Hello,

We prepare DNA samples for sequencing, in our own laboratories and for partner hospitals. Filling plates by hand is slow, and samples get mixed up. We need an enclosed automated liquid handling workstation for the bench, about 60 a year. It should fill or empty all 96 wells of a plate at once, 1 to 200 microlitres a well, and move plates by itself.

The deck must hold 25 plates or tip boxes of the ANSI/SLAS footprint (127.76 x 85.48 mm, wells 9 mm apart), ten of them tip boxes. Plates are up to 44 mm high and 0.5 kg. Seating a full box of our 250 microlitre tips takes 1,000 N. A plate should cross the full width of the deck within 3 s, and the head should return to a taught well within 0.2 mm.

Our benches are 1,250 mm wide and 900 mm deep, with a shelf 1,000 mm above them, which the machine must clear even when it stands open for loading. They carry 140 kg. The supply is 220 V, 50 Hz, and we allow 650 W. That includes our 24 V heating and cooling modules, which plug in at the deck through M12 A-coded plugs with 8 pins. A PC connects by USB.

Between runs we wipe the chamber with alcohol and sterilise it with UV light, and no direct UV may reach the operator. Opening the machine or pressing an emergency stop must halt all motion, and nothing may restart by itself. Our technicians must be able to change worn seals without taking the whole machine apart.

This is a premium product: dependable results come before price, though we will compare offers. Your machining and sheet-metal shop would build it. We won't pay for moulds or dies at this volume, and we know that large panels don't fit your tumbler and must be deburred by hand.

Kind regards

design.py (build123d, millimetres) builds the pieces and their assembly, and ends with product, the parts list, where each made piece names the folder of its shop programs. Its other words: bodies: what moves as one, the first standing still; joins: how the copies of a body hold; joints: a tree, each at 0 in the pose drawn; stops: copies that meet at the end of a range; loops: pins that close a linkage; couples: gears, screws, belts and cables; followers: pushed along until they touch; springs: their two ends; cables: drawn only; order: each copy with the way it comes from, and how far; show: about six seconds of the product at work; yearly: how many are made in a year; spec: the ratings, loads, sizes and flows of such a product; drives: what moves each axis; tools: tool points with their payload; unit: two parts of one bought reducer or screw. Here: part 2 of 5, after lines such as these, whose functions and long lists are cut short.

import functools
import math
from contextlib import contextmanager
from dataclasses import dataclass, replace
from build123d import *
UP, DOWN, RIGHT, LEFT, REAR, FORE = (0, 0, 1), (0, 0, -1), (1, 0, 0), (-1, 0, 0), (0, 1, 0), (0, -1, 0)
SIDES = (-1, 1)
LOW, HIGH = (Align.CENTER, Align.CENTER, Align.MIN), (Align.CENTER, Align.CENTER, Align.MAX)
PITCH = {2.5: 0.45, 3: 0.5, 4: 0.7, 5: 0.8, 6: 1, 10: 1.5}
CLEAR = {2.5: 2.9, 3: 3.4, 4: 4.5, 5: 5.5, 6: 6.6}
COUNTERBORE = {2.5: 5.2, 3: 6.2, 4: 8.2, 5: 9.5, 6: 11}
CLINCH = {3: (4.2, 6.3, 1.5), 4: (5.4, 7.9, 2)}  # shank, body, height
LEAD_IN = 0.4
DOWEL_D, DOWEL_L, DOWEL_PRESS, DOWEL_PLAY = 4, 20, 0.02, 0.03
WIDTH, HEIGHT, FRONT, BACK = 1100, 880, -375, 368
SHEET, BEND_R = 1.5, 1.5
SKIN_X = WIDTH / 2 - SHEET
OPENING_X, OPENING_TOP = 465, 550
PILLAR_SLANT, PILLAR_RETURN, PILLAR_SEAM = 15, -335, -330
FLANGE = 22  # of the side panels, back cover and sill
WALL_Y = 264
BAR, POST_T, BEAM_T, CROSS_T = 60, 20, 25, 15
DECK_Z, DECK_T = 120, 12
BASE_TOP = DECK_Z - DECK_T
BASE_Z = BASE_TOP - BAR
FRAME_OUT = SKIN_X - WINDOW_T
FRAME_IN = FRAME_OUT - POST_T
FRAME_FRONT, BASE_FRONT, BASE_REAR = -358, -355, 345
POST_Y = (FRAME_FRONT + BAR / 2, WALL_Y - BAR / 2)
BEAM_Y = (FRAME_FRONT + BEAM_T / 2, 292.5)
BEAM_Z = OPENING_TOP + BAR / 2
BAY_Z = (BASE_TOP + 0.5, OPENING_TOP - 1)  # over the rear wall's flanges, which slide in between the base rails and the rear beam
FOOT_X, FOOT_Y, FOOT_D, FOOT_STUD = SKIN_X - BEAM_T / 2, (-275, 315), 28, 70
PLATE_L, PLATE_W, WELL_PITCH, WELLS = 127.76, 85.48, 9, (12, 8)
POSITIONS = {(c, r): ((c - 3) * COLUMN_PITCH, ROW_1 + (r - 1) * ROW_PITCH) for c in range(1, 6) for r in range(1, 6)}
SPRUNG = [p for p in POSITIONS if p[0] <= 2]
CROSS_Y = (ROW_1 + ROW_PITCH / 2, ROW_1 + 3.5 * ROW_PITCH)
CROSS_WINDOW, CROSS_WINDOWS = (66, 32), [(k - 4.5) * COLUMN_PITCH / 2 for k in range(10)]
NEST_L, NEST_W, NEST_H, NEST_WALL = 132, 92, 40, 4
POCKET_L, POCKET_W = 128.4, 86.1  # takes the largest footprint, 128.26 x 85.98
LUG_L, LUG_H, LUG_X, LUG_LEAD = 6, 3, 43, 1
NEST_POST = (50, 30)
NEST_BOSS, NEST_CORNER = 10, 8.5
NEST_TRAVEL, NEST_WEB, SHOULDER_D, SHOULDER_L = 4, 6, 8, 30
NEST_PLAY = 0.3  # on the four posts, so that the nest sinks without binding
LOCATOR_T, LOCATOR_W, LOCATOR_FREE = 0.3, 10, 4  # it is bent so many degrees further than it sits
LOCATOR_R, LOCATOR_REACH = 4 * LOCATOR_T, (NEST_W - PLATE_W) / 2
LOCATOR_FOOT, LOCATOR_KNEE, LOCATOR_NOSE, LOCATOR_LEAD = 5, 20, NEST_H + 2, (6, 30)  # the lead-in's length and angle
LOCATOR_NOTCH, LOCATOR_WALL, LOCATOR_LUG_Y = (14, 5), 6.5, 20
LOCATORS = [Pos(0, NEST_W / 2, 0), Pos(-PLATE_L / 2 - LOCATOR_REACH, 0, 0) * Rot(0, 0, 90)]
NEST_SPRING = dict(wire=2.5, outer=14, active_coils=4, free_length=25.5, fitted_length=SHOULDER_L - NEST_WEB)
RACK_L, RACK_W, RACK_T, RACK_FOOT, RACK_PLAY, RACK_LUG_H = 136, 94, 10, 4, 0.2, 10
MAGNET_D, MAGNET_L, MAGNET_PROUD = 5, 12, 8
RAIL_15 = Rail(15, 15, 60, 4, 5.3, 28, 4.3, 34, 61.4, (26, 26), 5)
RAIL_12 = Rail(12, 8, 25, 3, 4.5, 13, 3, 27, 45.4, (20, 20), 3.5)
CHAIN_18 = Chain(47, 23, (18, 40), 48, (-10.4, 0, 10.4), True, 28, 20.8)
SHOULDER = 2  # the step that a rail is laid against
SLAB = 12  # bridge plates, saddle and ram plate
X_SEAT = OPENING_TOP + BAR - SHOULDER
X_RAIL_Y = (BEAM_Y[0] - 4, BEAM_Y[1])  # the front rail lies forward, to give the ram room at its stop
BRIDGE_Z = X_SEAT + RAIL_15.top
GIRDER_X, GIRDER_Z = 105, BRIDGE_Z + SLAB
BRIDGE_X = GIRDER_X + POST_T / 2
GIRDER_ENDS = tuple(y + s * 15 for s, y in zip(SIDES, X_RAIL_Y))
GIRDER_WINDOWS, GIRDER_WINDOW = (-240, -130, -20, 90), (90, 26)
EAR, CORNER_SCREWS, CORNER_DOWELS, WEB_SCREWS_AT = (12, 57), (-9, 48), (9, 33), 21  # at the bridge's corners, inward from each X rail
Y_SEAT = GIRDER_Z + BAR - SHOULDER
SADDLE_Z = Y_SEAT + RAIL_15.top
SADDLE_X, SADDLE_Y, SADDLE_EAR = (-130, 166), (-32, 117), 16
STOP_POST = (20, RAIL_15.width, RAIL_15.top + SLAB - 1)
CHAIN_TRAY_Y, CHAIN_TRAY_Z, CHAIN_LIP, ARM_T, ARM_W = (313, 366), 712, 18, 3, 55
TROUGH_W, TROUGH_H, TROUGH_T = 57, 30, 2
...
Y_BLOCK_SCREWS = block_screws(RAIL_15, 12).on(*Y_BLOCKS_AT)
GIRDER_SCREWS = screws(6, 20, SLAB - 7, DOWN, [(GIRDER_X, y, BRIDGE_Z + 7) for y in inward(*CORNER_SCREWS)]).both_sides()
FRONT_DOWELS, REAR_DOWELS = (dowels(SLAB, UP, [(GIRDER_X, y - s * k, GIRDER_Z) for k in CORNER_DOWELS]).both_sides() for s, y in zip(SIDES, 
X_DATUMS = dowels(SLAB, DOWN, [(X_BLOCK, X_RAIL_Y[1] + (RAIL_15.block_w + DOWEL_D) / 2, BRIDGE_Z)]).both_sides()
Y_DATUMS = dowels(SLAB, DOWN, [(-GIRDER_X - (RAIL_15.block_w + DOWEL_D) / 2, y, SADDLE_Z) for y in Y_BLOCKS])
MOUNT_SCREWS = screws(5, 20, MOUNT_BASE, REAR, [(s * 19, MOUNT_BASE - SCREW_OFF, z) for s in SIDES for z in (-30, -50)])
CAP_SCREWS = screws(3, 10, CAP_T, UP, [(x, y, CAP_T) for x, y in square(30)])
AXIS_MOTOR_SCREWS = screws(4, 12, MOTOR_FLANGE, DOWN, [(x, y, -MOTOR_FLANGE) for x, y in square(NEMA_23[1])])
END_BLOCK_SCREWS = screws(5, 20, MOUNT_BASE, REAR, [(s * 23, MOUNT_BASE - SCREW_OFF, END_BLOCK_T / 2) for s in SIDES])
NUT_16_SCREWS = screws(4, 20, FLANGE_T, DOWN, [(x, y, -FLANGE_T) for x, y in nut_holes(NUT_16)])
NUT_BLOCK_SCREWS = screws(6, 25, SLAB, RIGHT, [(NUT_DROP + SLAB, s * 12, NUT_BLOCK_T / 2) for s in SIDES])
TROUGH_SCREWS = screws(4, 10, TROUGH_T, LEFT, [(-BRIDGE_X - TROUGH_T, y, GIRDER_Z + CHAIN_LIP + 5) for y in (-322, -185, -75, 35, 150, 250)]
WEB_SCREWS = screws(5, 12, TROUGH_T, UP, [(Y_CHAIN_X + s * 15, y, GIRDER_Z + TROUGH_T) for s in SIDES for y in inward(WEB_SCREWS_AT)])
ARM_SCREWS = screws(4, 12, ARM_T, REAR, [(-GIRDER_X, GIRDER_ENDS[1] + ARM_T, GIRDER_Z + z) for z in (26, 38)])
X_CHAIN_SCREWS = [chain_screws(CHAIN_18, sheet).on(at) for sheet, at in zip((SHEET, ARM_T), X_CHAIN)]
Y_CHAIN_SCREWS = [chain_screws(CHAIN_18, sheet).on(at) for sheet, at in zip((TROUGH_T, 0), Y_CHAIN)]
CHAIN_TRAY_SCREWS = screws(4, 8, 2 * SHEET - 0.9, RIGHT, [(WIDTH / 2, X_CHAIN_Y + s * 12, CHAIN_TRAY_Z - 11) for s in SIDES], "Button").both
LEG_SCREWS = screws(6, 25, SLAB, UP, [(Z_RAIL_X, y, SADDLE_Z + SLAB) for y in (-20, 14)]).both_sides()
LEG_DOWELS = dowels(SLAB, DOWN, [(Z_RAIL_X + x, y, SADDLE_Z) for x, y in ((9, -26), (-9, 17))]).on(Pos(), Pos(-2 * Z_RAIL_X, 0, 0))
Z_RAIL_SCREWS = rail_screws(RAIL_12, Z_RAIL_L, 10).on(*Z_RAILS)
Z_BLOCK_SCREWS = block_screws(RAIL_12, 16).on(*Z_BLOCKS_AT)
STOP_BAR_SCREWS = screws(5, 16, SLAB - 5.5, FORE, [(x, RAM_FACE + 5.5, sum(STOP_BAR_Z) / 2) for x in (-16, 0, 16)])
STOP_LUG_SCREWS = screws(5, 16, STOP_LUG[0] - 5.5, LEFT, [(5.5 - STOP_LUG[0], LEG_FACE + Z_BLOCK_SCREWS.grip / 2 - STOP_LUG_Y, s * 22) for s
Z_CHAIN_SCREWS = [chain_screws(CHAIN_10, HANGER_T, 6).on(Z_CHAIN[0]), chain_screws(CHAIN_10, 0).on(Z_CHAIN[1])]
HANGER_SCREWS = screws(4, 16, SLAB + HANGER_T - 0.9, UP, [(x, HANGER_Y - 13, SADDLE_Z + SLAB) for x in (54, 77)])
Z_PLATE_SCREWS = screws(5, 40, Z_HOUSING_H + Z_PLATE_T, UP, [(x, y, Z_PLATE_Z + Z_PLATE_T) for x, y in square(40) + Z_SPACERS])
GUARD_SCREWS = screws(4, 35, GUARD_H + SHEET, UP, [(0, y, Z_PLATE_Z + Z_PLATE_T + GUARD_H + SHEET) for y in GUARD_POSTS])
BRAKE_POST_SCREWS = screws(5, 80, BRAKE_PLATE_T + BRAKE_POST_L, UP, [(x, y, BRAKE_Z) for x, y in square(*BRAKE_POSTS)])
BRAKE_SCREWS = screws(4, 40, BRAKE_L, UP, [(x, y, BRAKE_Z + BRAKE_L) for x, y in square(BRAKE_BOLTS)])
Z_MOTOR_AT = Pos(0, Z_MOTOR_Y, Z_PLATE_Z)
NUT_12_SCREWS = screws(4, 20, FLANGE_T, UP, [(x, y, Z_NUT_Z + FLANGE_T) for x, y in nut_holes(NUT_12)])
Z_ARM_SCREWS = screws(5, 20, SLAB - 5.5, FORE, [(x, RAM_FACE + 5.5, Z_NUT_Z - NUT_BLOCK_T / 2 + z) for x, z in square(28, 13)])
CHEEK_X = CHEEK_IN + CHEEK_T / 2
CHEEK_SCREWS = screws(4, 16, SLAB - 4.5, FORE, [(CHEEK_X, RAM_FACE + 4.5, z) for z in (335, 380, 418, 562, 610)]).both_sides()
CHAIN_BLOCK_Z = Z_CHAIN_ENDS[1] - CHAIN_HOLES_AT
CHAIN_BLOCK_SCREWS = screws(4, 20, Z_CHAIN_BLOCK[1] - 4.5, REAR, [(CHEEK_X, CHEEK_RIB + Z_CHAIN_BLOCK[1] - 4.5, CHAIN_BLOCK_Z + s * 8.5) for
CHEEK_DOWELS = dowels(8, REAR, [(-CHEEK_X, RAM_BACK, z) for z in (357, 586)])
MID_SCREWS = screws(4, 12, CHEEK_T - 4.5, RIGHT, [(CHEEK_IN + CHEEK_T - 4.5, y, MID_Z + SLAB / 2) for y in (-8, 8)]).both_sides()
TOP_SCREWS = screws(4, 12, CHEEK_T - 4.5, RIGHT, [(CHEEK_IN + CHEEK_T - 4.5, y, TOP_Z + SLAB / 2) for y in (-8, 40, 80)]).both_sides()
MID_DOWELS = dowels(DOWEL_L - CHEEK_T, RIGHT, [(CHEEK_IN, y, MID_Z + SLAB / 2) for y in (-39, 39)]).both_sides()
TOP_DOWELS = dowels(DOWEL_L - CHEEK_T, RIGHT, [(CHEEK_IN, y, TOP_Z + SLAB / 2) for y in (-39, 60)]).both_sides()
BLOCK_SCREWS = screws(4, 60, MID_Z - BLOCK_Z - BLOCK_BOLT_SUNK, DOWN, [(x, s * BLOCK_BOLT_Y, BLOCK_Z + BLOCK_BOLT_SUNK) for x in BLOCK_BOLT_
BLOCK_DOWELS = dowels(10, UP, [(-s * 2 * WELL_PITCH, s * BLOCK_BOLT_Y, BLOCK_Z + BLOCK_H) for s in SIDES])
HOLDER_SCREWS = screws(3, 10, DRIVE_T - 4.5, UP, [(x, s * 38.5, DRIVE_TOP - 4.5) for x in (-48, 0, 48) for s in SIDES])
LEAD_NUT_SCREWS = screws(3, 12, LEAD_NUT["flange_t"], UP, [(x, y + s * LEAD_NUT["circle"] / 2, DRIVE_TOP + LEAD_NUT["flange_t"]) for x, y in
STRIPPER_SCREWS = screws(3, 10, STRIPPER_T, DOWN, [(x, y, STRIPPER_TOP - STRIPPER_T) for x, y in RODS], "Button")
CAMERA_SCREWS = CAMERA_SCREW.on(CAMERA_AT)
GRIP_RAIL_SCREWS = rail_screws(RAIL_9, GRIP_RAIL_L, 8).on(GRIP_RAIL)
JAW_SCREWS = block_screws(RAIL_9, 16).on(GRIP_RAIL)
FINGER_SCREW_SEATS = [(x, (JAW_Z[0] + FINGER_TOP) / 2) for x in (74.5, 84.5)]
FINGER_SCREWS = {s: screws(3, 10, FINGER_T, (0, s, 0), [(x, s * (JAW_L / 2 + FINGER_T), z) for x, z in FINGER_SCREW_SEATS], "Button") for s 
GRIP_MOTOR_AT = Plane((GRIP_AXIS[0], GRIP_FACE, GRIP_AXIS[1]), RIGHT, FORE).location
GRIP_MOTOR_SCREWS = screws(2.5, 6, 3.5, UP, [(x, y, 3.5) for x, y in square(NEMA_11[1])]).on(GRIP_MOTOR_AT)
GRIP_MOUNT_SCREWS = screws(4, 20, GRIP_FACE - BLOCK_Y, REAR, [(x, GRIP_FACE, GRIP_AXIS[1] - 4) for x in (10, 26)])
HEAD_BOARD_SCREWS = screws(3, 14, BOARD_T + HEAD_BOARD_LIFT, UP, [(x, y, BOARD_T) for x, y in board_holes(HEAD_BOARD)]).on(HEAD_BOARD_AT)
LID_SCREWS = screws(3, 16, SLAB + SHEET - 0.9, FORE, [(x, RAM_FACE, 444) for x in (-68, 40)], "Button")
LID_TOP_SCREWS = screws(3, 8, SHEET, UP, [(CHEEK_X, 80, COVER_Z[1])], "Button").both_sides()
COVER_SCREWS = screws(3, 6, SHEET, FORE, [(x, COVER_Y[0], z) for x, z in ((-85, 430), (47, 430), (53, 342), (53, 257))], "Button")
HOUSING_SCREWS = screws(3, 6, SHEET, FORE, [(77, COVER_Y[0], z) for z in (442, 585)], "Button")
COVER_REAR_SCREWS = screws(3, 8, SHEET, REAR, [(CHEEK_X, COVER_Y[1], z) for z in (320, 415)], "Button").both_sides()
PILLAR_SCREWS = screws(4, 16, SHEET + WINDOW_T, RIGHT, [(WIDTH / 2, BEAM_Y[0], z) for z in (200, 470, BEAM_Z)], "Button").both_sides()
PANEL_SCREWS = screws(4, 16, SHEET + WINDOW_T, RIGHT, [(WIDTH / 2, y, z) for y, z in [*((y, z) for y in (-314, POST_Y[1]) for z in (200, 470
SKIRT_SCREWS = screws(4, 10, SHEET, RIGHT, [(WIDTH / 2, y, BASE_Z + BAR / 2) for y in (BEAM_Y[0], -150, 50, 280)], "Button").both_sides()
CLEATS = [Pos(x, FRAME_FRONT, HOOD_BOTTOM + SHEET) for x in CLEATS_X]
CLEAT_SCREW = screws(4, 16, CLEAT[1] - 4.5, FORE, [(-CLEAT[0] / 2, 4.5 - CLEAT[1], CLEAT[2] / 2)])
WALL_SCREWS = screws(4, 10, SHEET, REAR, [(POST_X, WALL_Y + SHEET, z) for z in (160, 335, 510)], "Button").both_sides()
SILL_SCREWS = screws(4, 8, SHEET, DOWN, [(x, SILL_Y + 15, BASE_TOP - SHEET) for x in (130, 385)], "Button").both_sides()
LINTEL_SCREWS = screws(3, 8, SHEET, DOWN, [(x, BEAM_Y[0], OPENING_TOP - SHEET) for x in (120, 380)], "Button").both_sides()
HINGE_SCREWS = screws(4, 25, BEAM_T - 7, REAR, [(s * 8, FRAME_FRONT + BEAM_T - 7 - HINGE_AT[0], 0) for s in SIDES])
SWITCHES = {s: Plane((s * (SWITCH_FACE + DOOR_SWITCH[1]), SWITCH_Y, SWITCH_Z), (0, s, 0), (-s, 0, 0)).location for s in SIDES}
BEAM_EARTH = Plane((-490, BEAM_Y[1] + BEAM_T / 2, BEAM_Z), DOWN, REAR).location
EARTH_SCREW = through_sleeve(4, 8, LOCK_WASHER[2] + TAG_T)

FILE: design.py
WALL_GROMMETS = [*(Pos(s * UNDER_WAY[0], UNDER_WAY[1], BAY_Z[0]) for s in SIDES), *(Plane((s * SIDE_WAY[0], WALL_Y, SIDE_WAY[1]), z_dir=REAR).location for s in SIDES)]
LID_GROMMETS = [Pos(x, X_CHAIN_Y, BAY_Z[1] - SHEET) for x in (RISER_X, MOTOR_WAY_X)]
TRAY_GROMMET = Pos(RISER_X, X_CHAIN_Y, CHAIN_TRAY_Z)


# ---------------------------------------------------------------- features


def block(xs, ys, zs, mode=Mode.ADD):
    with Locations((min(xs), min(ys), min(zs))):
        Box(abs(xs[1] - xs[0]), abs(ys[1] - ys[0]), abs(zs[1] - zs[0]), align=Align.MIN, mode=mode)


def about(middle, size):
    return (middle - size / 2, middle + size / 2)


def disc(d, z0, z1, places=((0, 0),), mode=Mode.ADD):
    with Locations(*places), Locations((0, 0, min(z0, z1))):
        Cylinder(d / 2, abs(z1 - z0), align=LOW, mode=mode)


def hole(d, z0, z1, places=((0, 0),)):
    disc(d, z0, z1, places, Mode.SUBTRACT)


def seat(d, mouth, floor, places=((0, 0),)):
    """A bore with a lead-in at its mouth."""
    hole(d, mouth, floor, places)
    with Locations(*places), Locations(Pos(0, 0, mouth) * Rot(0 if floor > mouth else 180, 0, 0)):
        Cone(d / 2 + LEAD_IN, d / 2, LEAD_IN, align=LOW, mode=Mode.SUBTRACT)


def thread(d, top, depth, places):
    """A blind tapped hole down from top, with its core hole two pitches deeper."""
    hole(d, top, top - depth, places)
    hole(d - PITCH[d], top, top - depth - 2 * PITCH[d], places)


def tapped(joint, through=0):
    if through:
        hole(joint.d, -joint.grip, -joint.grip - through, joint.places)
    else:
        thread(joint.d, -joint.grip, math.ceil(2 * (joint.length - joint.grip + 1.5 * PITCH[joint.d])) / 2, joint.places)


def clearance(joint, sunk=0):
    hole(CLEAR[joint.d], 0, -joint.grip - 1, joint.places)
    if sunk:
        hole(COUNTERBORE[joint.d], 0, sunk, joint.places)


def pressed(joint):
    """Reamed holes that grip these dowels."""
    seat(DOWEL_D - DOWEL_PRESS, 0, -joint.grip - 1, joint.places)


def located(joint):
    """Reamed holes that slide over their free ends."""
    seat(DOWEL_D + DOWEL_PLAY, 0, joint.length - joint.grip + 1, joint.places)


def clinched(joint, sheet=SHEET):
    """Holes for the clinch nuts that these screws go into."""
    hole(CLINCH[joint.d][0], -joint.grip + sheet, -joint.grip - SHEET, joint.places)


def studded(*places):
    """Holes for flush earth studs."""
    hole(STUD[0], 0, -SHEET, places)


def outline(points, plane, amount, mode=Mode.ADD, rounds=None):
    """A prism on a polygon; rounds gives a radius for corners by their number."""
    with BuildSketch(plane) as sketch:
        Polygon(*(points if area(points) > 0 else points[::-1]), align=None)
        for k, radius in (rounds or {}).items():
            fillet(sketch.vertices().sort_by_distance((*points[k], 0))[0], radius)
    extrude(sketch.sketch, amount, mode=mode)


def area(points):
    return sum(a[0] * b[1] - a[1] * b[0] for a, b in zip(points, [*points[1:], points[0]]))


def window(us, vs, radius, plane, amount, mode=Mode.SUBTRACT):
    outline([(us[0], vs[0]), (us[1], vs[0]), (us[1], vs[1]), (us[0], vs[1])], plane, amount, mode, dict.fromkeys(range(4), radius))


def folded(points, plane, amount, sheet=SHEET, radius=None):
    """Bent sheet: its section has one face on the points and the metal to their left."""
    at = [Vector(*p) for p in points]
    left = [Vector(a.Y - b.Y, b.X - a.X).normalized() for a, b in zip(at, at[1:])]
    mitres = [left[0], *((a + b) / (1 + a.dot(b)) for a, b in zip(left, left[1:])), left[-1]]
    other = [tuple(p + m * sheet)[:2] for p, m in zip(at, mitres)]
    rounds, inner = {}, radius or BEND_R * sheet / SHEET
    for k, (a, b) in enumerate(zip(left, left[1:]), 1):
        rounds[k], rounds[2 * len(at) - 1 - k] = (inner + sheet, inner) if a.cross(b).Z > 0 else (inner, inner + sheet)
    outline([*points, *other[::-1]], plane, amount, rounds=rounds)


def break_edges(sheet, size):
    """Chamfers the cut edges on both faces of a sheet, over its bends too. Round holes are left, as screws, grommets and sockets cover them."""
    if not size:
        return
    beside = {}
    for face in sheet.faces():
        for edge in face.edges():
            beside.setdefault(edge, []).append(face)
    skin, cut = list(sheet.faces().sort_by(SortBy.AREA)[-2:]), []
    for face in skin:
        for edge in (e for e in face.edges() if not e.is_closed):
            other = next(f for f in beside[edge] if f != face)
            if other.normal_at(edge @ 0.5).dot(face.normal_at(edge @ 0.5)) < 0.99:
                cut.append(edge)
            elif other not in skin:
                skin.append(other)
    chamfer(cut, size)


def plan(z):
    """Sketch in x and y, rising from z."""
    return Plane.XY.offset(z)


def front_view(y):
    """Sketch in x and z, growing from y toward the front."""
    return Plane.XZ.offset(-y)


def side_view(x):
    """Sketch in y and z, growing from x to the right."""
    return Plane.YZ.offset(x)


def other_hand(part):
    with BuildPart() as twin:
        add(part.mirror(Plane.YZ))
    return twin.part


CHANNELS = [((i - (WELLS[0] - 1) / 2) * WELL_PITCH, (j - (WELLS[1] - 1) / 2) * WELL_PITCH) for i in range(WELLS[0]) for j in range(WELLS[1])]
BEND_ZONE = BEND_R + SHEET
SLOPE = PILLAR_SLANT / (WIDTH / 2 - OPENING_X)


# ---------------------------------------------------------------- frame and deck


@functools.cache
def make_right_base_rail():
    with BuildPart() as rail:
        block((FRAME_IN, SKIN_X), (BASE_FRONT, BASE_REAR), (BASE_Z, BASE_TOP))
        clearance(CROSS_SCREWS, sunk=BEAM_T)
        clearance(POST_FOOT_SCREWS, sunk=BAR)
        tapped(DECK_SCREWS)
        tapped(SKIRT_SCREWS)
        thread(10, 0, FOOT_STUD - BASE_Z + 8, [Plane((FOOT_X, y, BASE_Z), z_dir=DOWN) for y in FOOT_Y])
    return rail.part


def make_left_base_rail():
    return other_hand(make_right_base_rail())


def make_cross_rail():
    with BuildPart() as rail:
        block((-FRAME_IN, FRAME_IN), about(CROSS_Y[0], CROSS_T), (BASE_Z, BASE_TOP))
        for x in CROSS_WINDOWS:
            window(about(x, CROSS_WINDOW[0]), about(BASE_Z + BAR / 2, CROSS_WINDOW[1]), 10, front_view(CROSS_Y[0] + CROSS_T / 2), CROSS_T)
        tapped(CROSS_SCREWS)
        tapped(DECK_SCREWS)
        hole(WAY_D, -CROSS_T, CROSS_T, [Plane((s * UNDER_WAY[0], CROSS_Y[0], UNDER_WAY[2]), z_dir=REAR) for s in SIDES])
    return rail.part


def make_deck():
    corner = FRAME_OUT - (FRAME_FRONT - FRONT) / SLOPE
    half = [(round(corner), FRONT), (FRAME_OUT, FRAME_FRONT), (FRAME_OUT, WALL_Y)]
    with BuildPart() as deck:
        outline(half + [(-x, y) for x, y in half[::-1]], plan(BASE_TOP), DECK_T)
        clearance(DECK_SCREWS, sunk=DECK_T)
        clearance(POST_FOOT_SCREWS)
        tapped(NEST_SCREWS, through=DECK_T)
        pressed(NEST_DOWELS)
        hole(6, BASE_TOP, DECK_Z, [(POSITIONS[p][0] + x, POSITIONS[p][1] + y) for p in SPRUNG for x, y in NEST_POSTS])  # M6 for the guide posts
        tapped(SILL_SCREWS)
        hole(7, BASE_TOP, DECK_Z, [point(at, (0, 0, DOOR_SWITCH[1] / 2))[:2] for at in SWITCHES.values()])  # for the door switches' leads
    return deck.part


def post(y, panel_joints):
    block((FRAME_IN, FRAME_OUT), about(y, BAR), (DECK_Z, OPENING_TOP))
    tapped(POST_FOOT_SCREWS)
    tapped(POST_TOP_SCREWS)
    for joint in panel_joints:
        tapped(joint, through=POST_T)


def make_front_upright():
    with BuildPart() as upright:
        post(POST_Y[0], (PILLAR_SCREWS, PANEL_SCREWS))
        hole(CLEAR[STRUT_THREAD], FRAME_IN, FRAME_OUT, [side_view(0).location * Pos(*STRUT_FOOT)])
        for face, way in ((FRAME_IN, 1), (FRAME_OUT, -1)):  # counterbored on both faces, so that it serves left and right
            hole(COUNTERBORE[STRUT_THREAD], face, face + 7 * way, [side_view(0).location * Pos(*STRUT_FOOT)])
    return upright.part


def make_rear_upright():
    with BuildPart() as upright:
        post(POST_Y[1], (PANEL_SCREWS,))
        tapped(WALL_SCREWS)
    return upright.part


@functools.cache
def make_right_side_bar():
    with BuildPart() as bar:
        block((FRAME_IN, FRAME_OUT), (FRAME_FRONT, BEAM_Y[1] + BEAM_T / 2), about(BEAM_Z, BAR))
        clearance(POST_TOP_SCREWS, sunk=BAR)
        clearance(BEAM_SCREWS, sunk=POST_T)
        for joint in (PILLAR_SCREWS, PANEL_SCREWS, LAMP_SCREWS):
            tapped(joint, through=POST_T)
    return bar.part


def make_left_side_bar():
    return other_hand(make_right_side_bar())


def beam(k):
    y = BEAM_Y[k]
    block((-FRAME_IN, FRAME_IN), about(y, BEAM_T), about(BEAM_Z, BAR))
    block((-FRAME_IN, FRAME_IN), (y - BEAM_T, X_RAIL_Y[k] + RAIL_15.width / 2), (X_SEAT, X_SEAT + SHOULDER), Mode.SUBTRACT)
    for joint in (BEAM_SCREWS, X_RAIL_SCREWS, STOP_SCREW.on(*X_STOPS)):
        tapped(joint)


def make_front_beam():
    with BuildPart() as bar:
        beam(0)
        tapped(LINTEL_SCREWS)
        tapped(CLEAT_SCREW.on(*CLEATS))
        clearance(HINGE_SCREWS.on(*(DOOR_SHUT * Pos(x, 0, 0) for x in HINGES)), sunk=BEAM_T)
    return bar.part


def make_rear_beam():
    with BuildPart() as bar:
        beam(1)
        for joint in (MOUNT_SCREWS.on(X_DRIVE), END_BLOCK_SCREWS.on(X_DRIVE * Pos(0, 0, X_THREAD)), SENSOR_SCREW.on(X_SENSOR), EARTH_SCREW.on(BEAM_EARTH)):
            tapped(joint)
    return bar.part


def lug(plane, inner, outer, floor, high):
    """With a lead-in on the side toward the middle."""
    outline([(inner, floor), (outer, floor), (outer, floor + high), (inner + math.copysign(LUG_LEAD, inner), floor + high), (inner, floor + high - LUG_LEAD)], plane, LUG_L)


def lugs(length, width, floor, high):
    """Six lugs take the ANSI/SLAS 1 footprint."""
    for s in SIDES:
        lug(front_view(LUG_L / 2), s * POCKET_L / 2, s * length / 2, floor, high)
        for k in SIDES:
            lug(side_view(k * LUG_X - LUG_L / 2), s * POCKET_W / 2, s * width / 2, floor, high)


def nest(bottom, left=-NEST_L / 2, wall=NEST_WALL):
    """A hollow pedestal; wall is that at the rear and the left."""
    block((left, NEST_L / 2), about(0, NEST_W), (bottom, NEST_H))
    x, y, u, v = NEST_L / 2 - NEST_WALL, NEST_W / 2 - NEST_WALL, NEST_POST[0] - NEST_BOSS, NEST_POST[1] - NEST_BOSS
    hollow = [(x, -v), (x, v), (u, v), (u, NEST_W / 2 - wall), (-u, NEST_W / 2 - wall), (-u, v), (left + wall, v), (left + wall, -v), (-u, -v), (-u, -y), (u, -y), (u, -v)]
    outline(hollow, plan(bottom), NEST_H - NEST_WALL - bottom, Mode.SUBTRACT, dict.fromkeys(range(12), NEST_CORNER))


def make_plain_nest():
    with BuildPart() as body:
        nest(0)
        lugs(NEST_L, NEST_W, NEST_H, LUG_H)
        clearance(NEST_SCREW, sunk=NEST_H)
        located(NEST_DOWEL)
    return body.part


def make_sprung_nest():
    """The two front lugs and the right one are the datum: a box that lies against them is centred. The others only guide it in."""
    left, (wide, deep), floor = LOCATORS[1].position.X, LOCATOR_NOTCH, LOCATOR_KNEE - 0.5
    with BuildPart() as body:
        nest(NEST_TRAVEL, left, LOCATOR_WALL)
        lug(front_view(LUG_L / 2), PLATE_L / 2, NEST_L / 2, NEST_H, LUG_H)
        for s in SIDES:
            lug(side_view(s * LUG_X - LUG_L / 2), -PLATE_W / 2, -NEST_W / 2, NEST_H, LUG_H)
            lug(side_view(s * LUG_X - LUG_L / 2), POCKET_W - PLATE_W / 2, NEST_W / 2, NEST_H, LUG_H)
            lug(front_view(s * LOCATOR_LUG_Y + LUG_L / 2), PLATE_L / 2 - POCKET_L, left, NEST_H, LUG_H)
        for at in LOCATORS:
            window(about(0, wide), (-deep, deep), 3.2, Plane(at).offset(floor), NEST_H - floor)
        tapped(LOCATOR_SCREWS.on(*LOCATORS), through=LOCATOR_WALL)
        hole(NEST_SPRING["outer"] + 1, 0, NEST_SPRING["fitted_length"], NEST_POSTS)
        hole(SHOULDER_D + NEST_PLAY, 0, NEST_H, NEST_POSTS)  # slides on the shoulder screws
        hole(14, SHOULDER_L, NEST_H, NEST_POSTS)
    return body.part


def make_locating_spring():
    """Its foot is screwed to the nest's side; its nose leans in through a notch and bears on the box's skirt."""
    nose, (lead, angle) = Vector(-LOCATOR_REACH - 0.1, LOCATOR_NOSE), LOCATOR_LEAD
    tip = nose + Vector(0, lead).rotate(Axis.Z, -angle)
    with BuildPart() as spring:
        folded([(tip.X, tip.Y), (nose.X, nose.Y), (0, LOCATOR_KNEE), (0, LOCATOR_FOOT)], side_view(-LOCATOR_W / 2), LOCATOR_W, LOCATOR_T, LOCATOR_R)
        clearance(LOCATOR_SCREWS)
    return spring.part


def coil(wire, outer, fitted_length, **winding):
    with BuildPart() as spring:
        disc(outer, 0, fitted_length)
        hole(outer - 2 * wire, 0, fitted_length)
    return spring.part


def make_nest_spring():
    return coil(**NEST_SPRING)


MAGNETS = [(2 * WELL_PITCH * (i - 2.5), 2 * WELL_PITCH * (j - 1.5)) for i in range(6) for j in range(4)]


def make_magnet_rack():
    """Its foot fits a nest; its own lugs centre the plate before the magnets rise, each between four wells."""
    with BuildPart() as rack:
        window(about(0, POCKET_L - RACK_PLAY), about(0, POCKET_W - RACK_PLAY), 3, plan(0), RACK_FOOT, Mode.ADD)
        block(about(0, RACK_L), about(0, RACK_W), (RACK_FOOT, RACK_T))
        lugs(RACK_L, RACK_W, RACK_T, RACK_LUG_H)
        hole(MAGNET_D + 0.1, RACK_T, RACK_T + MAGNET_PROUD - MAGNET_L, MAGNETS)
    return rack.part


# ---------------------------------------------------------------- bridge and the X and Y drives


def bridge_plate(k, *outer):
    """A strip on two X blocks. Its ears reach inward under the girders and the trough; outer gives more corners of its far edge."""
    half, neck, left = RAIL_15.block_w / 2, BRIDGE_X - POST_T, -BRIDGE_X - TROUGH_W
    edge = [(BRIDGE_X, -half), (BRIDGE_X, EAR[1]), (neck, EAR[1]), (neck, half), (-neck, half), (-neck, EAR[1]), (left, EAR[1]), (left, EAR[0]), (-BRIDGE_X, EAR[0]), (-BRIDGE_X, -half)]
    outline([*((x, inward(u)[k]) for x, u in edge), *outer], plan(BRIDGE_Z), SLAB, rounds=dict.fromkeys((3, 4, 8), 4.2))
    clearance(X_BLOCK_SCREWS)
    clearance(GIRDER_SCREWS, sunk=SLAB)
    pressed((FRONT_DOWELS, REAR_DOWELS)[k])
    tapped(WEB_SCREWS, through=SLAB)
    tapped(BUMPER_SCREW.on(*X_BUMPERS))


def make_front_bridge_plate():
    with BuildPart() as plate:
        bridge_plate(0)
    return plate.part


def make_rear_bridge_plate():
    with BuildPart() as plate:
        bridge_plate(1, *((x, X_DRIVE.position.Y + NUT_BLOCK_W / 2) for x in about(X_NUT - NUT_BLOCK_T / 2, NUT_BLOCK_T + 10)))
        clearance(NUT_BLOCK_SCREWS.on(X_NUT_AT))
        pressed(X_DATUMS)
    return plate.part


def girder(s):
    block(about(s * GIRDER_X, POST_T), GIRDER_ENDS, (GIRDER_Z, GIRDER_Z + BAR))
    block((s * (GIRDER_X - POST_T), s * (GIRDER_X + RAIL_15.width / 2)), GIRDER_ENDS, (Y_SEAT, Y_SEAT + SHOULDER), Mode.SUBTRACT)
    for y in GIRDER_WINDOWS:
        window(about(y, GIRDER_WINDOW[0]), about(GIRDER_Z + BAR / 2 - SHOULDER, GIRDER_WINDOW[1]), 10, side_view(s * GIRDER_X - POST_T / 2), POST_T)
    for joint in (GIRDER_SCREWS, Y_RAIL_SCREWS, STOP_SCREW.on(*Y_STOPS)):
        tapped(joint)
    for joint in (FRONT_DOWELS, REAR_DOWELS):
        located(joint)


def make_right_girder():
    with BuildPart() as bar:
        girder(1)
        tapped(MOUNT_SCREWS.on(Y_DRIVE))
        tapped(END_BLOCK_SCREWS.on(Y_DRIVE * Pos(0, 0, Y_THREAD)))
    return bar.part


def make_left_girder():
    with BuildPart() as bar:
        girder(-1)
        for joint in (TROUGH_SCREWS, ARM_SCREWS, SENSOR_SCREW.on(Y_SENSOR)):
            tapped(joint)
    return bar.part


def make_stop_post():
    """It stands against the rail's shoulder, which keeps it from turning."""
    with BuildPart() as post:
        Box(*STOP_POST, align=LOW)
        clearance(STOP_SCREW, sunk=STOP_POST[2])
    return post.part


def make_cable_trough():
    """It guides the Y chain; screwed to the girder and to both plates, it is also the web that keeps the bridge square."""
    x, (front, rear) = -BRIDGE_X, inward(EAR[0])
    with BuildPart() as trough:
        folded([(x - TROUGH_W, GIRDER_Z + CHAIN_LIP), (x - TROUGH_W, GIRDER_Z), (x, GIRDER_Z), (x, GIRDER_Z + TROUGH_H)], front_view(rear), rear - front, TROUGH_T)
        clearance(TROUGH_SCREWS)
        clearance(WEB_SCREWS)
        clinched(Y_CHAIN_SCREWS[0], TROUGH_T)
    return trough.part

def make_chain_arm():
    """It rises from the left girder's end and carries the X chain's moving end over the tray."""
    x, y, low, top = -BRIDGE_X, GIRDER_ENDS[1], GIRDER_Z + 16, X_CHAIN_Z[1]
    with BuildPart() as arm:
        folded([(CHAIN_TRAY_Y[1] - 2, top), (y, top), (y, low)], side_view(x), ARM_W, ARM_T)
        outline([(x + POST_T, low), (x + ARM_W, low), (x + ARM_W, top - 30), (x + POST_T, Y_SEAT - 10)], front_view(y + ARM_T), ARM_T, Mode.SUBTRACT)
        clearance(ARM_SCREWS)
        clinched(X_CHAIN_SCREWS[1], ARM_T)
    return arm.part


def make_chain_tray():
    """A channel from one side panel to the other, with a tab at each end."""
    (front, rear), z, lips, relief = CHAIN_TRAY_Y, CHAIN_TRAY_Z, WIDTH / 2 - FLANGE - 2, BEND_ZONE + 1
    with BuildPart() as tray:
        folded([(front, z + CHAIN_LIP), (front, z), (rear, z), (rear, z + CHAIN_LIP)], side_view(-lips), 2 * lips)
        folded([(SKIN_X, z - FLANGE), (SKIN_X, z + SHEET), (-SKIN_X, z + SHEET), (-SKIN_X, z - FLANGE)], front_view(rear - relief), rear - front - 2 * relief)
        hole(RISER_D, 0, SHEET, [TRAY_GROMMET])
        clinched(CHAIN_TRAY_SCREWS)
        clinched(X_CHAIN_SCREWS[0])
    return tray.part


def make_motor_mount():
    """Holds the screw's fixed bearings and, in line with them, a NEMA 23 face."""
    floor, a, b = MOUNT_BASE - SCREW_OFF, -MOUNT_WALLS[0], MOUNT_WALLS[1] - MOUNT_L
    with BuildPart() as mount:
        outline([(-SCREW_OFF, 0), (MOUNT_TOP, 0), (MOUNT_TOP, a), (floor, a), (floor, b), (MOUNT_TOP, b), (MOUNT_TOP, -MOUNT_L), (-SCREW_OFF, -MOUNT_L)], side_view(-BAR / 2), BAR)
        seat(BEARING_7001[1], 0, -2 * BEARING_7001[2] - SHIM_T)
        hole(23, 0, a)
        hole(COUPLING_D + 3, b, -MOUNT_L)
        seat(NEMA_23[2] + 0.05, -MOUNT_L, 2 - MOUNT_L)
        clearance(MOUNT_SCREWS)
        tapped(CAP_SCREWS)
        tapped(AXIS_MOTOR_SCREWS.on(Pos(0, 0, -MOUNT_L)))
    return mount.part


def make_bearing_cap():
    with BuildPart() as cap:
        window(about(0, CAP_W), about(0, CAP_W), 5, plan(0), CAP_T, Mode.ADD)
        hole(23, 0, CAP_T)
        clearance(CAP_SCREWS)
    return cap.part


def make_end_block():
    """The floating bearing slides in a plain bore."""
    floor = MOUNT_BASE - SCREW_OFF
    half = [(BAR / 2, -SCREW_OFF), (BAR / 2, floor), (END_BLOCK_W / 2, floor), (END_BLOCK_W / 2, END_BLOCK_TOP)]
    with BuildPart() as support:
        outline(half + [(-x, y) for x, y in half[::-1]], plan(0), END_BLOCK_T, rounds={3: 8, 4: 8})
        seat(BEARING_6000[1], END_BLOCK_T, 0)
        clearance(END_BLOCK_SCREWS)
    return support.part


def make_nut_block():
    with BuildPart() as hanger:
        block((-NUT_BLOCK_TOE, NUT_DROP), about(0, NUT_BLOCK_W), (0, NUT_BLOCK_T))
        seat(NUT_16["body"] + 0.05, 0, NUT_BLOCK_T)
        tapped(NUT_16_SCREWS)
        tapped(NUT_BLOCK_SCREWS)
    return hanger.part


# ---------------------------------------------------------------- carriage and Z drive


def make_saddle():
    (left, right), (front, rear), ear = SADDLE_X, SADDLE_Y, Y_CHAIN_X - CHAIN_18.width / 2 - 1
    edge = [(ear, front), (right, front), (right, rear), (left, rear), (left, SADDLE_EAR), (ear, SADDLE_EAR)]
    with BuildPart() as saddle:
        outline(edge, plan(SADDLE_Z), SLAB, rounds=dict.fromkeys(range(len(edge)), 5))
        seat(SPIGOT_D, SADDLE_Z + SLAB, SADDLE_Z)
        window(about(0, NEMA_23[0] + 3.6), about(Z_MOTOR_Y, NEMA_23[0] + 3.6), 4.5, plan(SADDLE_Z), SLAB)
        window(*SADDLE_WAY, 10, plan(SADDLE_Z), SLAB)  # cable way to the ram and the Z motor
        clearance(Y_BLOCK_SCREWS, sunk=SLAB)
        for joint in (LEG_SCREWS, HANGER_SCREWS, NUT_BLOCK_SCREWS.on(HEAD.inverse() * Y_NUT_AT)):
            clearance(joint)
        for joint in (LEG_DOWELS, Y_DATUMS):
            pressed(joint)
        for joint in (Z_PLATE_SCREWS, BRAKE_POST_SCREWS, Y_CHAIN_SCREWS[1]):
            tapped(joint, through=SLAB)
        tapped(BUMPER_SCREW.on(*Y_BUMPERS, *Z_TOP_BUMPERS))
    return saddle.part


def make_carriage_leg():
    """A tapered T section under the saddle; its face carries two Z blocks, and either side can take the stop lug."""
    rear, (x0, x1), web = LEG_FACE + LEG_D, about(Z_RAIL_X, LEG_W), about(Z_RAIL_X, LEG_WEB)
    flange = LEG_FACE + Z_BLOCK_SCREWS.grip
    with BuildPart() as leg:
        outline([(LEG_FACE, LEG_Z), (flange + 6, LEG_Z), (rear, SADDLE_Z - 2 * LEG_FOOT), (rear, SADDLE_Z), (LEG_FACE, SADDLE_Z)], side_view(x0), LEG_W)
        for x in (x0, web[1]):
            window((flange, rear + 20), (LEG_Z - 20, SADDLE_Z - LEG_FOOT), 8.5, side_view(x), x1 - web[1])
        clearance(Z_BLOCK_SCREWS)
        tapped(LEG_SCREWS)
        located(LEG_DOWELS)
        tapped(STOP_LUG_SCREWS.on(STOP_LUGS[1]))
        for joint in (SENSOR_SCREW.on(Z_SENSOR), STOP_LUG_SCREWS.on(STOP_LUGS[0])):  # used on the left leg
            tapped(joint.on(Pos(2 * Z_RAIL_X, 0, 0)))
    return leg.part


def make_z_stop_lug():
    """It reaches forward from the leg's inner side, clear of the Z blocks."""
    with BuildPart() as lug:
        block((-STOP_LUG[0], 0), (0, STOP_LUG[1]), about(0, STOP_LUG[2]))
        clearance(STOP_LUG_SCREWS, sunk=STOP_LUG[0])
    return lug.part


def make_z_stop_bar():
    with BuildPart() as bar:
        block(about(0, 2 * STOP_BAR_X), (RAM_BACK, RAM_BACK + SLAB), STOP_BAR_Z)
        tapped(STOP_BAR_SCREWS, through=SLAB)
        tapped(BUMPER_SCREW.on(*Z_LOW_BUMPERS))
    return bar.part


def make_z_chain_hanger():
    """It carries the Z chain's fixed end; its foot leads the cables across under the motor."""
    back, (left, right) = HANGER_Y + HANGER_T, HANGER_X
    with BuildPart() as hanger:
        folded([(back, HANGER_FOOT[0]), (back, SADDLE_Z), (HANGER_Y - HANGER_FLANGE, SADDLE_Z)], side_view(left), right - left, HANGER_T)
        foot = [(left, HANGER_FOOT[0]), (left, HANGER_FOOT[1] + 20), (left - 20, HANGER_FOOT[1]), (HANGER_TOE, HANGER_FOOT[1]), (HANGER_TOE, HANGER_FOOT[0])]
        outline(foot, front_view(back), HANGER_T, rounds={3: 5, 4: 5})
        for joint in (HANGER_SCREWS, Z_CHAIN_SCREWS[0], HANGER_CLIP_SCREW.on(*HANGER_CLIPS)):
            clinched(joint, HANGER_T)
    return hanger.part


def make_z_chain_block():
    """On the right cheek's rear edge, for the Z chain's moving end."""
    wide, deep, high = Z_CHAIN_BLOCK
    with BuildPart() as spacer:
        block(about(Z_CHAIN_X, wide), (CHEEK_RIB, CHEEK_RIB + deep), about(CHAIN_BLOCK_Z, high))
        clearance(CHAIN_BLOCK_SCREWS, sunk=deep)
        tapped(Z_CHAIN_SCREWS[1])
    return spacer.part


def make_z_bearing_housing():
    """The spigot keeps the screw on its nut's axis while the motor plate is slack."""
    base = Z_PLATE_Z - Z_HOUSING_H
    with BuildPart() as housing:
        window(about(0, Z_HOUSING), about(0, Z_HOUSING), 5, plan(base), Z_HOUSING_H, Mode.ADD)
        disc(SPIGOT_D - 0.02, base - SPIGOT_H, base)
        hole(SPIGOT_RECESS[0], base - SPIGOT_H, base + SPIGOT_RECESS[1])
        seat(BEARING_7000[1], Z_PLATE_Z, Z_SHOULDER - SHIM_T)
        hole(21, Z_SHOULDER, base)
        clearance(Z_PLATE_SCREWS)
    return housing.part


def make_z_motor_plate():
    """Carries the NEMA 23 face and clamps the Z bearings' outer rings; it slides back to tighten the belt."""
    a, rear = Z_HOUSING / 2, Z_MOTOR_Y + 32
    half = [(a, -a - Z_BELT_SLIDE / 2), (a, a), (Z_PLATE_X, Z_MOTOR_Y - 20), (Z_PLATE_X, rear)]
    with BuildPart() as plate:
        outline(half + [(-x, y) for x, y in half[::-1]], plan(Z_PLATE_Z), Z_PLATE_T, rounds={0: 5, 1: 20, 3: 10, 4: 10, 6: 20, 7: 5})
        hole(21, Z_PLATE_Z, Z_PLATE_Z + Z_PLATE_T)
        seat(NEMA_23[2] + 0.05, Z_PLATE_Z, Z_PLATE_Z + Z_PLATE_T, [(0, Z_MOTOR_Y)])
        with BuildSketch(plan(Z_PLATE_Z)):
            with Locations(*(at[:2] for at, _ in Z_PLATE_SCREWS.spots)):
                SlotCenterToCenter(Z_BELT_SLIDE, CLEAR[Z_PLATE_SCREWS.d], rotation=90)
        extrude(amount=Z_PLATE_T, mode=Mode.SUBTRACT)
        tapped(AXIS_MOTOR_SCREWS.on(Z_MOTOR_AT), through=Z_PLATE_T)
        tapped(GUARD_SCREWS, through=Z_PLATE_T)
    return plate.part


def make_belt_guard():
    low, top, x, (front, rear), relief = Z_PLATE_Z + Z_PLATE_T + 1, GUARD_SCREWS.spots[0][0][2], GUARD_W / 2, GUARD_Y, BEND_ZONE + 1
    with BuildPart() as guard:
        folded([(x, low), (x, top), (-x, top), (-x, low)], front_view(rear - relief), rear - front - 2 * relief)
        folded([(rear, low), (rear, top), (front, top), (front, low)], side_view(relief - x), 2 * (x - relief))
        clearance(GUARD_SCREWS)
        hole(Z_SCREW_D, top - SHEET, top)  # the screw's end passes here to its brake
    return guard.part


def make_brake_plate():
    """It stands on the saddle; the brake is centred on its hub before its screws are tightened."""
    low = BRAKE_Z - BRAKE_PLATE_T
    with BuildPart() as plate:
        window(about(0, BRAKE_PLATE[0]), about(0, BRAKE_PLATE[1]), 5, plan(low), BRAKE_PLATE_T, Mode.ADD)
        hole(Z_SCREW_D, low, BRAKE_Z)
        clearance(BRAKE_POST_SCREWS)
        tapped(BRAKE_SCREWS, through=BRAKE_PLATE_T)
    return plate.part


def make_z_nut_arm():
    """Its screws are tightened last, with the nut run up to the bearings."""
    with BuildPart() as arm:
        outline([(x, y) for x, y in zip((-Z_NUT_W / 2, Z_NUT_W / 2, Z_NUT_W / 2, -Z_NUT_W / 2), (RAM_BACK, RAM_BACK, 20, 20))], plan(Z_NUT_Z - NUT_BLOCK_T), NUT_BLOCK_T, rounds={2: 8, 3: 8})
        seat(NUT_12["body"] + 0.05, Z_NUT_Z, Z_NUT_Z - NUT_BLOCK_T)
        tapped(NUT_12_SCREWS)
        tapped(Z_ARM_SCREWS)
    return arm.part


# ---------------------------------------------------------------- ram and pipetting head


def make_column_plate():
    """Its back is left bare of paint; each rail lies in a milled groove, against the outer wall."""
    notch, lowest = BLOCK_X - 1, Z_RAIL_MID + rail_holes(RAIL_12, Z_RAIL_L)[0] + 1
    with BuildPart() as plate:
        outline([(RAM_X[0], RAM_Z[0]), (notch, RAM_Z[0]), (notch, MID_Z), (RAM_X[1], MID_Z), (RAM_X[1], RAM_Z[1]), (RAM_X[0], RAM_Z[1])], front_view(RAM_BACK), SLAB, rounds={2: 6})
        for s in SIDES:
            window(about(s * SLOT_X, SLOT_W), SLOT_Z, 3.2, front_view(RAM_BACK), SLAB)
            window(about(s * (Z_RAIL_X - 0.25), RAIL_12.width + 0.5), (Z_RAIL_MID - Z_RAIL_L / 2 - 4, RAM_Z[1] + 10), 3.2, front_view(RAM_BACK), Z_GROOVE)
        window(RAM_WINDOW[:2], RAM_WINDOW[2:], 10, front_view(RAM_BACK), SLAB)
        for joint in (CHEEK_SCREWS, Z_ARM_SCREWS, STOP_BAR_SCREWS):
            clearance(joint, sunk=SLAB)
        clearance(LID_SCREWS)
        pressed(CHEEK_DOWELS)
        tapped(replace(Z_RAIL_SCREWS, spots=tuple(spot for spot in Z_RAIL_SCREWS.spots if spot[0][2] < lowest)), through=SLAB)  # these two open on the face, beside the slots' lower ends
        for joint in (Z_RAIL_SCREWS, COVER_SCREWS, HOUSING_SCREWS):
            tapped(joint)
    return plate.part


def cheek(s):
    """The step in its top meets a bumper at the top of the stroke."""
    x, top = s * CHEEK_X - CHEEK_T / 2, [(CHEEK_RIB, CHEEK_STOP), (CHEEK_STOP_Y, CHEEK_STOP), (CHEEK_STOP_Y, CHEEK_TOP), (RAM_BACK, CHEEK_TOP)]
    outline([(RAM_BACK, MID_Z), (HEAD_REAR, MID_Z), (HEAD_REAR, LID_Z), (CHEEK_RIB, LID_Z), *top], side_view(x), CHEEK_T, rounds={3: 6, 5: 3.2})
    window(CHEEK_WINDOW_Y[s], CHEEK_WINDOW_Z, 10, side_view(x), CHEEK_T)
    clearance(MID_SCREWS, sunk=CHEEK_T)
    clearance(TOP_SCREWS, sunk=CHEEK_T)
    located(MID_DOWELS)
    located(TOP_DOWELS)
    for joint in (CHEEK_SCREWS, COVER_REAR_SCREWS, LID_TOP_SCREWS):
        tapped(joint)


def make_right_cheek():
    with BuildPart() as plate:
        cheek(1)
        tapped(SENSOR_SCREW.on(GRIP_SENSOR))
        tapped(CHAIN_BLOCK_SCREWS)
        tapped(P_SENSOR_SCREW.on(P_SENSOR), through=CHEEK_T)
    return plate.part


def make_left_cheek():
    with BuildPart() as plate:
        cheek(-1)
        tapped(HEAD_BOARD_SCREWS, through=CHEEK_T)
        located(CHEEK_DOWELS)
        tapped(FLAG_SCREW.on(Z_FLAG), through=CHEEK_T)
        tapped(CHEEK_CLIP_SCREW.on(CHEEK_CLIP))
    return plate.part


def make_cylinder_block():
    top, under = BLOCK_Z + BLOCK_H, [Plane((x, y, BLOCK_Z), z_dir=DOWN) for x, y in CHANNELS]
    with BuildPart() as body:
        block(about(0, 2 * BLOCK_X), (BLOCK_FRONT, BLOCK_Y), (BLOCK_Z, top))
        hole(CYLINDER_D, BLOCK_Z, top, CHANNELS)
        seat(SEAL_SEAT[0], top, SEAL_FLOOR, CHANNELS)
        hole(BARREL_THREAD - PITCH[BARREL_THREAD], 0, -BARREL_CORE_DEPTH, under)
        hole(BARREL_THREAD, 0, -BARREL_STUB - 1.5, under)
        hole(ROD_D + 0.2, BLOCK_Z, top, RODS)
        hole(ROD_D + 0.5, BLOCK_Z + ROD_GUIDE, top, RODS)
        pressed(BLOCK_DOWELS)
        clearance(BLOCK_SCREWS, sunk=BLOCK_BOLT_SUNK)
        for joint in (GRIP_RAIL_SCREWS, GRIP_MOUNT_SCREWS, CAMERA_SCREWS):
            tapped(joint)
    return body.part


def make_barrel():
    """The shoulder seats on the block and the body squeezes the gasket; a key in the nose turns it."""
    nose, body, cone = -BARREL_L, -BARREL_BODY[1], BARREL_CONE[1] - BARREL_L
    steps = [(BARREL_SOCKET[0], nose), (BARREL_NOSE[0], nose), (BARREL_CONE[0], nose + BARREL_NOSE[1]), (BARREL_NECK, cone), (BARREL_NECK, body), (BARREL_BODY[0], body), (BARREL_BODY[0], -BARREL_SEAT[1]), (BARREL_SEAT[0], -BARREL_SEAT[1]), (BARREL_SEAT[0], 0),
             (BARREL_RELIEF[0], 0), (BARREL_RELIEF[0], BARREL_RELIEF[1]), (BARREL_THREAD, BARREL_RELIEF[1]), (BARREL_THREAD, BARREL_STUB - 0.5), (BARREL_THREAD - 1, BARREL_STUB),
             (BARREL_BORE[0], BARREL_STUB), BARREL_BORE, (BARREL_SOCKET[0], BARREL_BORE[1])]
    with BuildPart() as barrel:
        with BuildSketch(Plane.XZ):
            Polygon(*((d / 2, z) for d, z in steps), align=None)
        revolve(axis=Axis.Z)
        with BuildSketch(plan(nose)):
            RegularPolygon(BARREL_SOCKET[0] / 2 + 0.01, 6, major_radius=False)
        extrude(amount=BARREL_SOCKET[1], mode=Mode.SUBTRACT)
    return barrel.part


def make_barrel_gasket():
    with BuildPart() as gasket:
        window(about(0, (WELLS[0] + 0.2) * WELL_PITCH), about(0, (WELLS[1] - 0.1) * WELL_PITCH), 2, plan(BLOCK_Z), -GASKET_T, Mode.ADD)
        hole(BARREL_SEAT[0] + 0.2, BLOCK_Z, BLOCK_Z - GASKET_T, CHANNELS)
    return gasket.part


def make_guide_plate():
    """Guides the pistons; the seals' wave springs stand in the pockets of its underside."""
    with BuildPart() as plate:
        block(about(0, 2 * BLOCK_X - 10), (BLOCK_FRONT, BLOCK_Y), (MID_Z - GUIDE_T, MID_Z))
        seat(PISTON_D + GUIDE_PLAY, MID_Z, MID_Z - GUIDE_T, CHANNELS)
        hole(WAVE_POCKET, MID_Z - GUIDE_T, WAVE_SEAT + WAVE_SPRING[2], CHANNELS)
        hole(ROD_D + GUIDE_PLAY, MID_Z - GUIDE_T, MID_Z, RODS)
        hole(DOWEL_D + GUIDE_DOWEL_PLAY, 0, GUIDE_T, BLOCK_DOWELS.places)
        clearance(BLOCK_SCREWS)
    return plate.part


def make_capture_plate():
    top = MID_Z + SLAB
    with BuildPart() as plate:
        block(about(0, 2 * CHEEK_IN), (BLOCK_FRONT, BLOCK_Y), (MID_Z, top))
        seat(PISTON_D + 0.5, top, MID_Z, CHANNELS)
        hole(ROD_SPRING["outer"] + 0.8, MID_Z, top, RODS)
        seat(DOWEL_D + DOWEL_PLAY, GUIDE_T, GUIDE_T + SLAB, BLOCK_DOWELS.places)
        seat(BEARING_606[1], top, top - BEARING_606[2], LEAD_SCREWS)
        hole(LEAD_WAY, MID_Z, top, LEAD_SCREWS)
        tapped(BLOCK_SCREWS, through=SLAB)
        tapped(MID_SCREWS)
        pressed(MID_DOWELS)
    return plate.part


def make_piston():
    """Turned from bar, then ground. The long taper opens the seal without nipping it."""
    tip, (long, deep) = PISTON_HEAD[1] - PISTON_L, PISTON_LEAD
    with BuildPart() as piston:
        disc(PISTON_D, 0, tip + long)
        with Locations((0, 0, tip)):
            Cone(PISTON_D / 2 - deep, PISTON_D / 2, long, align=LOW)
        disc(PISTON_HEAD[0], 0, PISTON_HEAD[1])
    return piston.part


PISTON_SEAT = HOLDER_Z + HOLDER_T - PISTON_HEAD[1] - PISTON_PLAY


def make_piston_holder():
    """The heads lie in oversize pockets, so that each piston centres itself in its seal."""
    with BuildPart() as plate:
        block(about(0, 2 * HOLDER_X), about(0, 2 * DRIVE_Y), (HOLDER_Z, HOLDER_Z + HOLDER_T))
        hole(PISTON_D + 0.2, HOLDER_Z, HOLDER_Z + HOLDER_T, CHANNELS)
        hole(PISTON_HEAD[0] + 0.3, PISTON_SEAT, HOLDER_Z + HOLDER_T, CHANNELS)
        tapped(HOLDER_SCREWS, through=HOLDER_T)
    return plate.part


def make_piston_drive_plate():
    with BuildPart() as plate:
        window(about(0, 2 * DRIVE_X), about(0, 2 * DRIVE_Y), 4, plan(DRIVE_TOP), -DRIVE_T, Mode.ADD)
        seat(LEAD_NUT["body"] + 0.1, DRIVE_TOP, DRIVE_TOP - DRIVE_T, LEAD_SCREWS)
        clearance(HOLDER_SCREWS, sunk=DRIVE_T)
        tapped(LEAD_NUT_SCREWS, through=DRIVE_T)
        tapped(BUFFER_SCREW.on(*P_BUFFERS), through=DRIVE_T)
        tapped(P_FLAG_SCREWS)
    return plate.part


def make_piston_flag():
    """Mild steel, which the switch feels at its full range. The arm lies on the drive plate's rear edge, and the blade passes the switch's face."""
    (x0, x1), low, high = about(P_BLADE_X, P_BLADE[0]), P_BLADE_Z, P_BLADE_Z + P_BLADE[1]
    edge = [(P_FLAG_LEFT, DRIVE_TOP), (P_FLAG_LEFT, DRIVE_TOP - DRIVE_T), (x0, DRIVE_TOP - DRIVE_T), (x0, low), (x1, low), (x1, high), (x0, high), (x0, DRIVE_TOP)]
    with BuildPart() as flag:
        outline(edge, front_view(DRIVE_Y + P_FLAG_T), P_FLAG_T, rounds=dict.fromkeys(range(len(edge)), 0.8))
        clearance(P_FLAG_SCREWS)
    return flag.part


def make_head_top_plate():
    with BuildPart() as plate:
        block(about(0, 2 * CHEEK_IN), (BLOCK_FRONT, HEAD_REAR), (TOP_Z, TOP_Z + SLAB))
        seat(BEARING_606[1], TOP_Z, TOP_Z + LEAD_TOP_SEAT, LEAD_SCREWS)  # the bearings slide here, under their disc springs
        hole(BEARING_606[0] + 1, TOP_Z, TOP_Z + SLAB, LEAD_SCREWS)
        with BuildSketch(plan(TOP_Z)):  # the NEMA 17 face slides back to tighten the belt
            with Locations((0, P_MOTOR_Y)):
                SlotCenterToCenter(3, NEMA_17[2] + 0.4, rotation=90)
                with Locations(*square(NEMA_17[1])):
                    SlotCenterToCenter(3, 3.6, rotation=90)
        extrude(amount=SLAB, mode=Mode.SUBTRACT)
        hole(4, TOP_Z, TOP_Z + SLAB, IDLERS)  # M4 for the idlers' studs
        tapped(TOP_SCREWS)
        pressed(TOP_DOWELS)
    return plate.part


def make_stripper_plate():
    """The two middle rows meet their tips first and the outer ones last, so that the load stays centred."""
    with BuildPart() as plate:
        window(about(0, 2 * STRIPPER_X), about(0, 2 * STRIPPER_Y), 4, plan(STRIPPER_TOP), -STRIPPER_T, Mode.ADD)
        for k in range(1, WELLS[1] // 2):
            block(about(0, 2 * STRIPPER_X), about(0, (WELLS[1] - 2 * k) * WELL_PITCH), (STRIPPER_TOP, STRIPPER_TOP - STRIPPER_T - k * STRIPPER_STEP))
        with BuildSketch(plan(STRIPPER_TOP)):  # ways for the block's screws
            with Locations(*((x, s * (BLOCK_BOLT_Y + 4)) for x in BLOCK_BOLT_X for s in SIDES)):
                SlotCenterToCenter(8, 8, rotation=90)
        extrude(amount=-STRIPPER_T, mode=Mode.SUBTRACT)
        hole(BARREL_NECK + 0.4, STRIPPER_TOP, STRIPPER_TOP - 2 * STRIPPER_T, CHANNELS)
        clearance(STRIPPER_SCREWS)
    return plate.part


def make_stripper_rod():
    length = ROD_TOP - STRIPPER_TOP
    with BuildPart() as rod:
        disc(ROD_D, 0, length)
        chamfer(rod.edges().filter_by(GeomType.CIRCLE), 0.3)
        thread(3, 0, 9, [Pos(0, 0, length), Rot(180, 0, 0)])
    return rod.part


def make_stripper_spring():
    return coil(**ROD_SPRING)

def make_jaw():
    """One piece for both jaws; the pocket takes the nut without screws."""
    with BuildPart() as jaw:
        block(JAW_X, about(0, JAW_L), JAW_Z)
        depth = GRIP_AXIS[0] + GRIP_NUT[0] / 2 - JAW_X[0]
        window(about(0, GRIP_NUT[1] + 0.06), about(GRIP_AXIS[1], GRIP_NUT[0] + 0.06), 1.6, side_view(JAW_X[0]), depth)
        block((JAW_X[0], JAW_X[0] + depth - 2), about(0, JAW_L), about(GRIP_AXIS[1], NEMA_11[3] + 1), Mode.SUBTRACT)
        clearance(JAW_SCREWS, sunk=JAW_L)
        for s in SIDES:
            tapped(FINGER_SCREWS[s])
        tapped(FLAG_SCREW.on(JAW_FLAG))
    return jaw.part


def make_finger():
    edge = [(FINGER_LEFT, FINGER_TOP), (FINGER_LEFT, JAW_Z[0])]
    for s in SIDES:
        a, b = about(s * PRONG_X, PRONG_W)
        edge += [(a, JAW_Z[0]), (a, PRONG_END), (b, PRONG_END), (b, JAW_Z[0])]
    edge += [(JAW_X[1], JAW_Z[0]), (JAW_X[1], FINGER_TOP)]
    with BuildPart() as finger:
        outline(edge, front_view(FINGER_T / 2), FINGER_T, rounds=dict.fromkeys(range(len(edge)), 2))
        hole(CLEAR[3], -FINGER_T, FINGER_T, [Plane((x, 0, z), z_dir=FORE) for x, z in FINGER_SCREW_SEATS])
    return finger.part


def finger_pad(thickness):
    with BuildPart() as pad:
        window(about(0, PRONG_W), (PRONG_END, PRONG_END + PAD_H), 2, front_view(thickness / 2), thickness, Mode.ADD)
    return pad.part


def make_far_pad():
    return finger_pad(PAD_T["Far"])


def make_near_pad():
    return finger_pad(PAD_T["Near"])


def make_gripper_mount():
    """The NEMA 11 face; the rear jaw stops on its front."""
    stop, right = JAW_STROKE + JAW_L, HOUSING_X - SHEET - 0.5
    with BuildPart() as mount:
        outline([(2, BLOCK_Y), (BLOCK_X - 2, BLOCK_Y), (BLOCK_X - 2, stop), (right, stop), (right, GRIP_FACE), (2, GRIP_FACE)], plan(GRIP_AXIS[1] - 15), 30)
        seat(NEMA_11[2] + 0.05, 0, GRIP_FACE - stop, [GRIP_MOTOR_AT])
        clearance(GRIP_MOTOR_SCREWS, sunk=GRIP_FACE - stop - GRIP_MOTOR_SCREWS.grip)
        clearance(GRIP_MOUNT_SCREWS)
    return mount.part


HOUSING_LAP = 10  # where the side housing meets the head cover at the rear


def make_head_cover():
    with BuildPart() as cover:
        folded([(HOUSING_LAP - 0.5, COVER_Y[1]), (COVER_X[0], COVER_Y[1]), (COVER_X[0], COVER_Y[0]), (COVER_X[1], COVER_Y[0])], plan(COVER_Z[0]), COVER_Z[1] - COVER_Z[0])
        outline([(COVER_NOTCH[0], COVER_Z[0]), (HOUSING_X, COVER_Z[0]), (HOUSING_X, BLOCK_Z), (COVER_NOTCH[1], BLOCK_Z)], front_view(COVER_Y[1]), COVER_Y[1] - COVER_Y[0], Mode.SUBTRACT)
        block((COVER_X[0], HOUSING_X), (BLOCK_Y + 8, COVER_Y[1]), (COVER_Z[0], BLOCK_Z), Mode.SUBTRACT)  # clears the tips of the row behind
        clearance(COVER_SCREWS)
        clearance(COVER_REAR_SCREWS)
    return cover.part
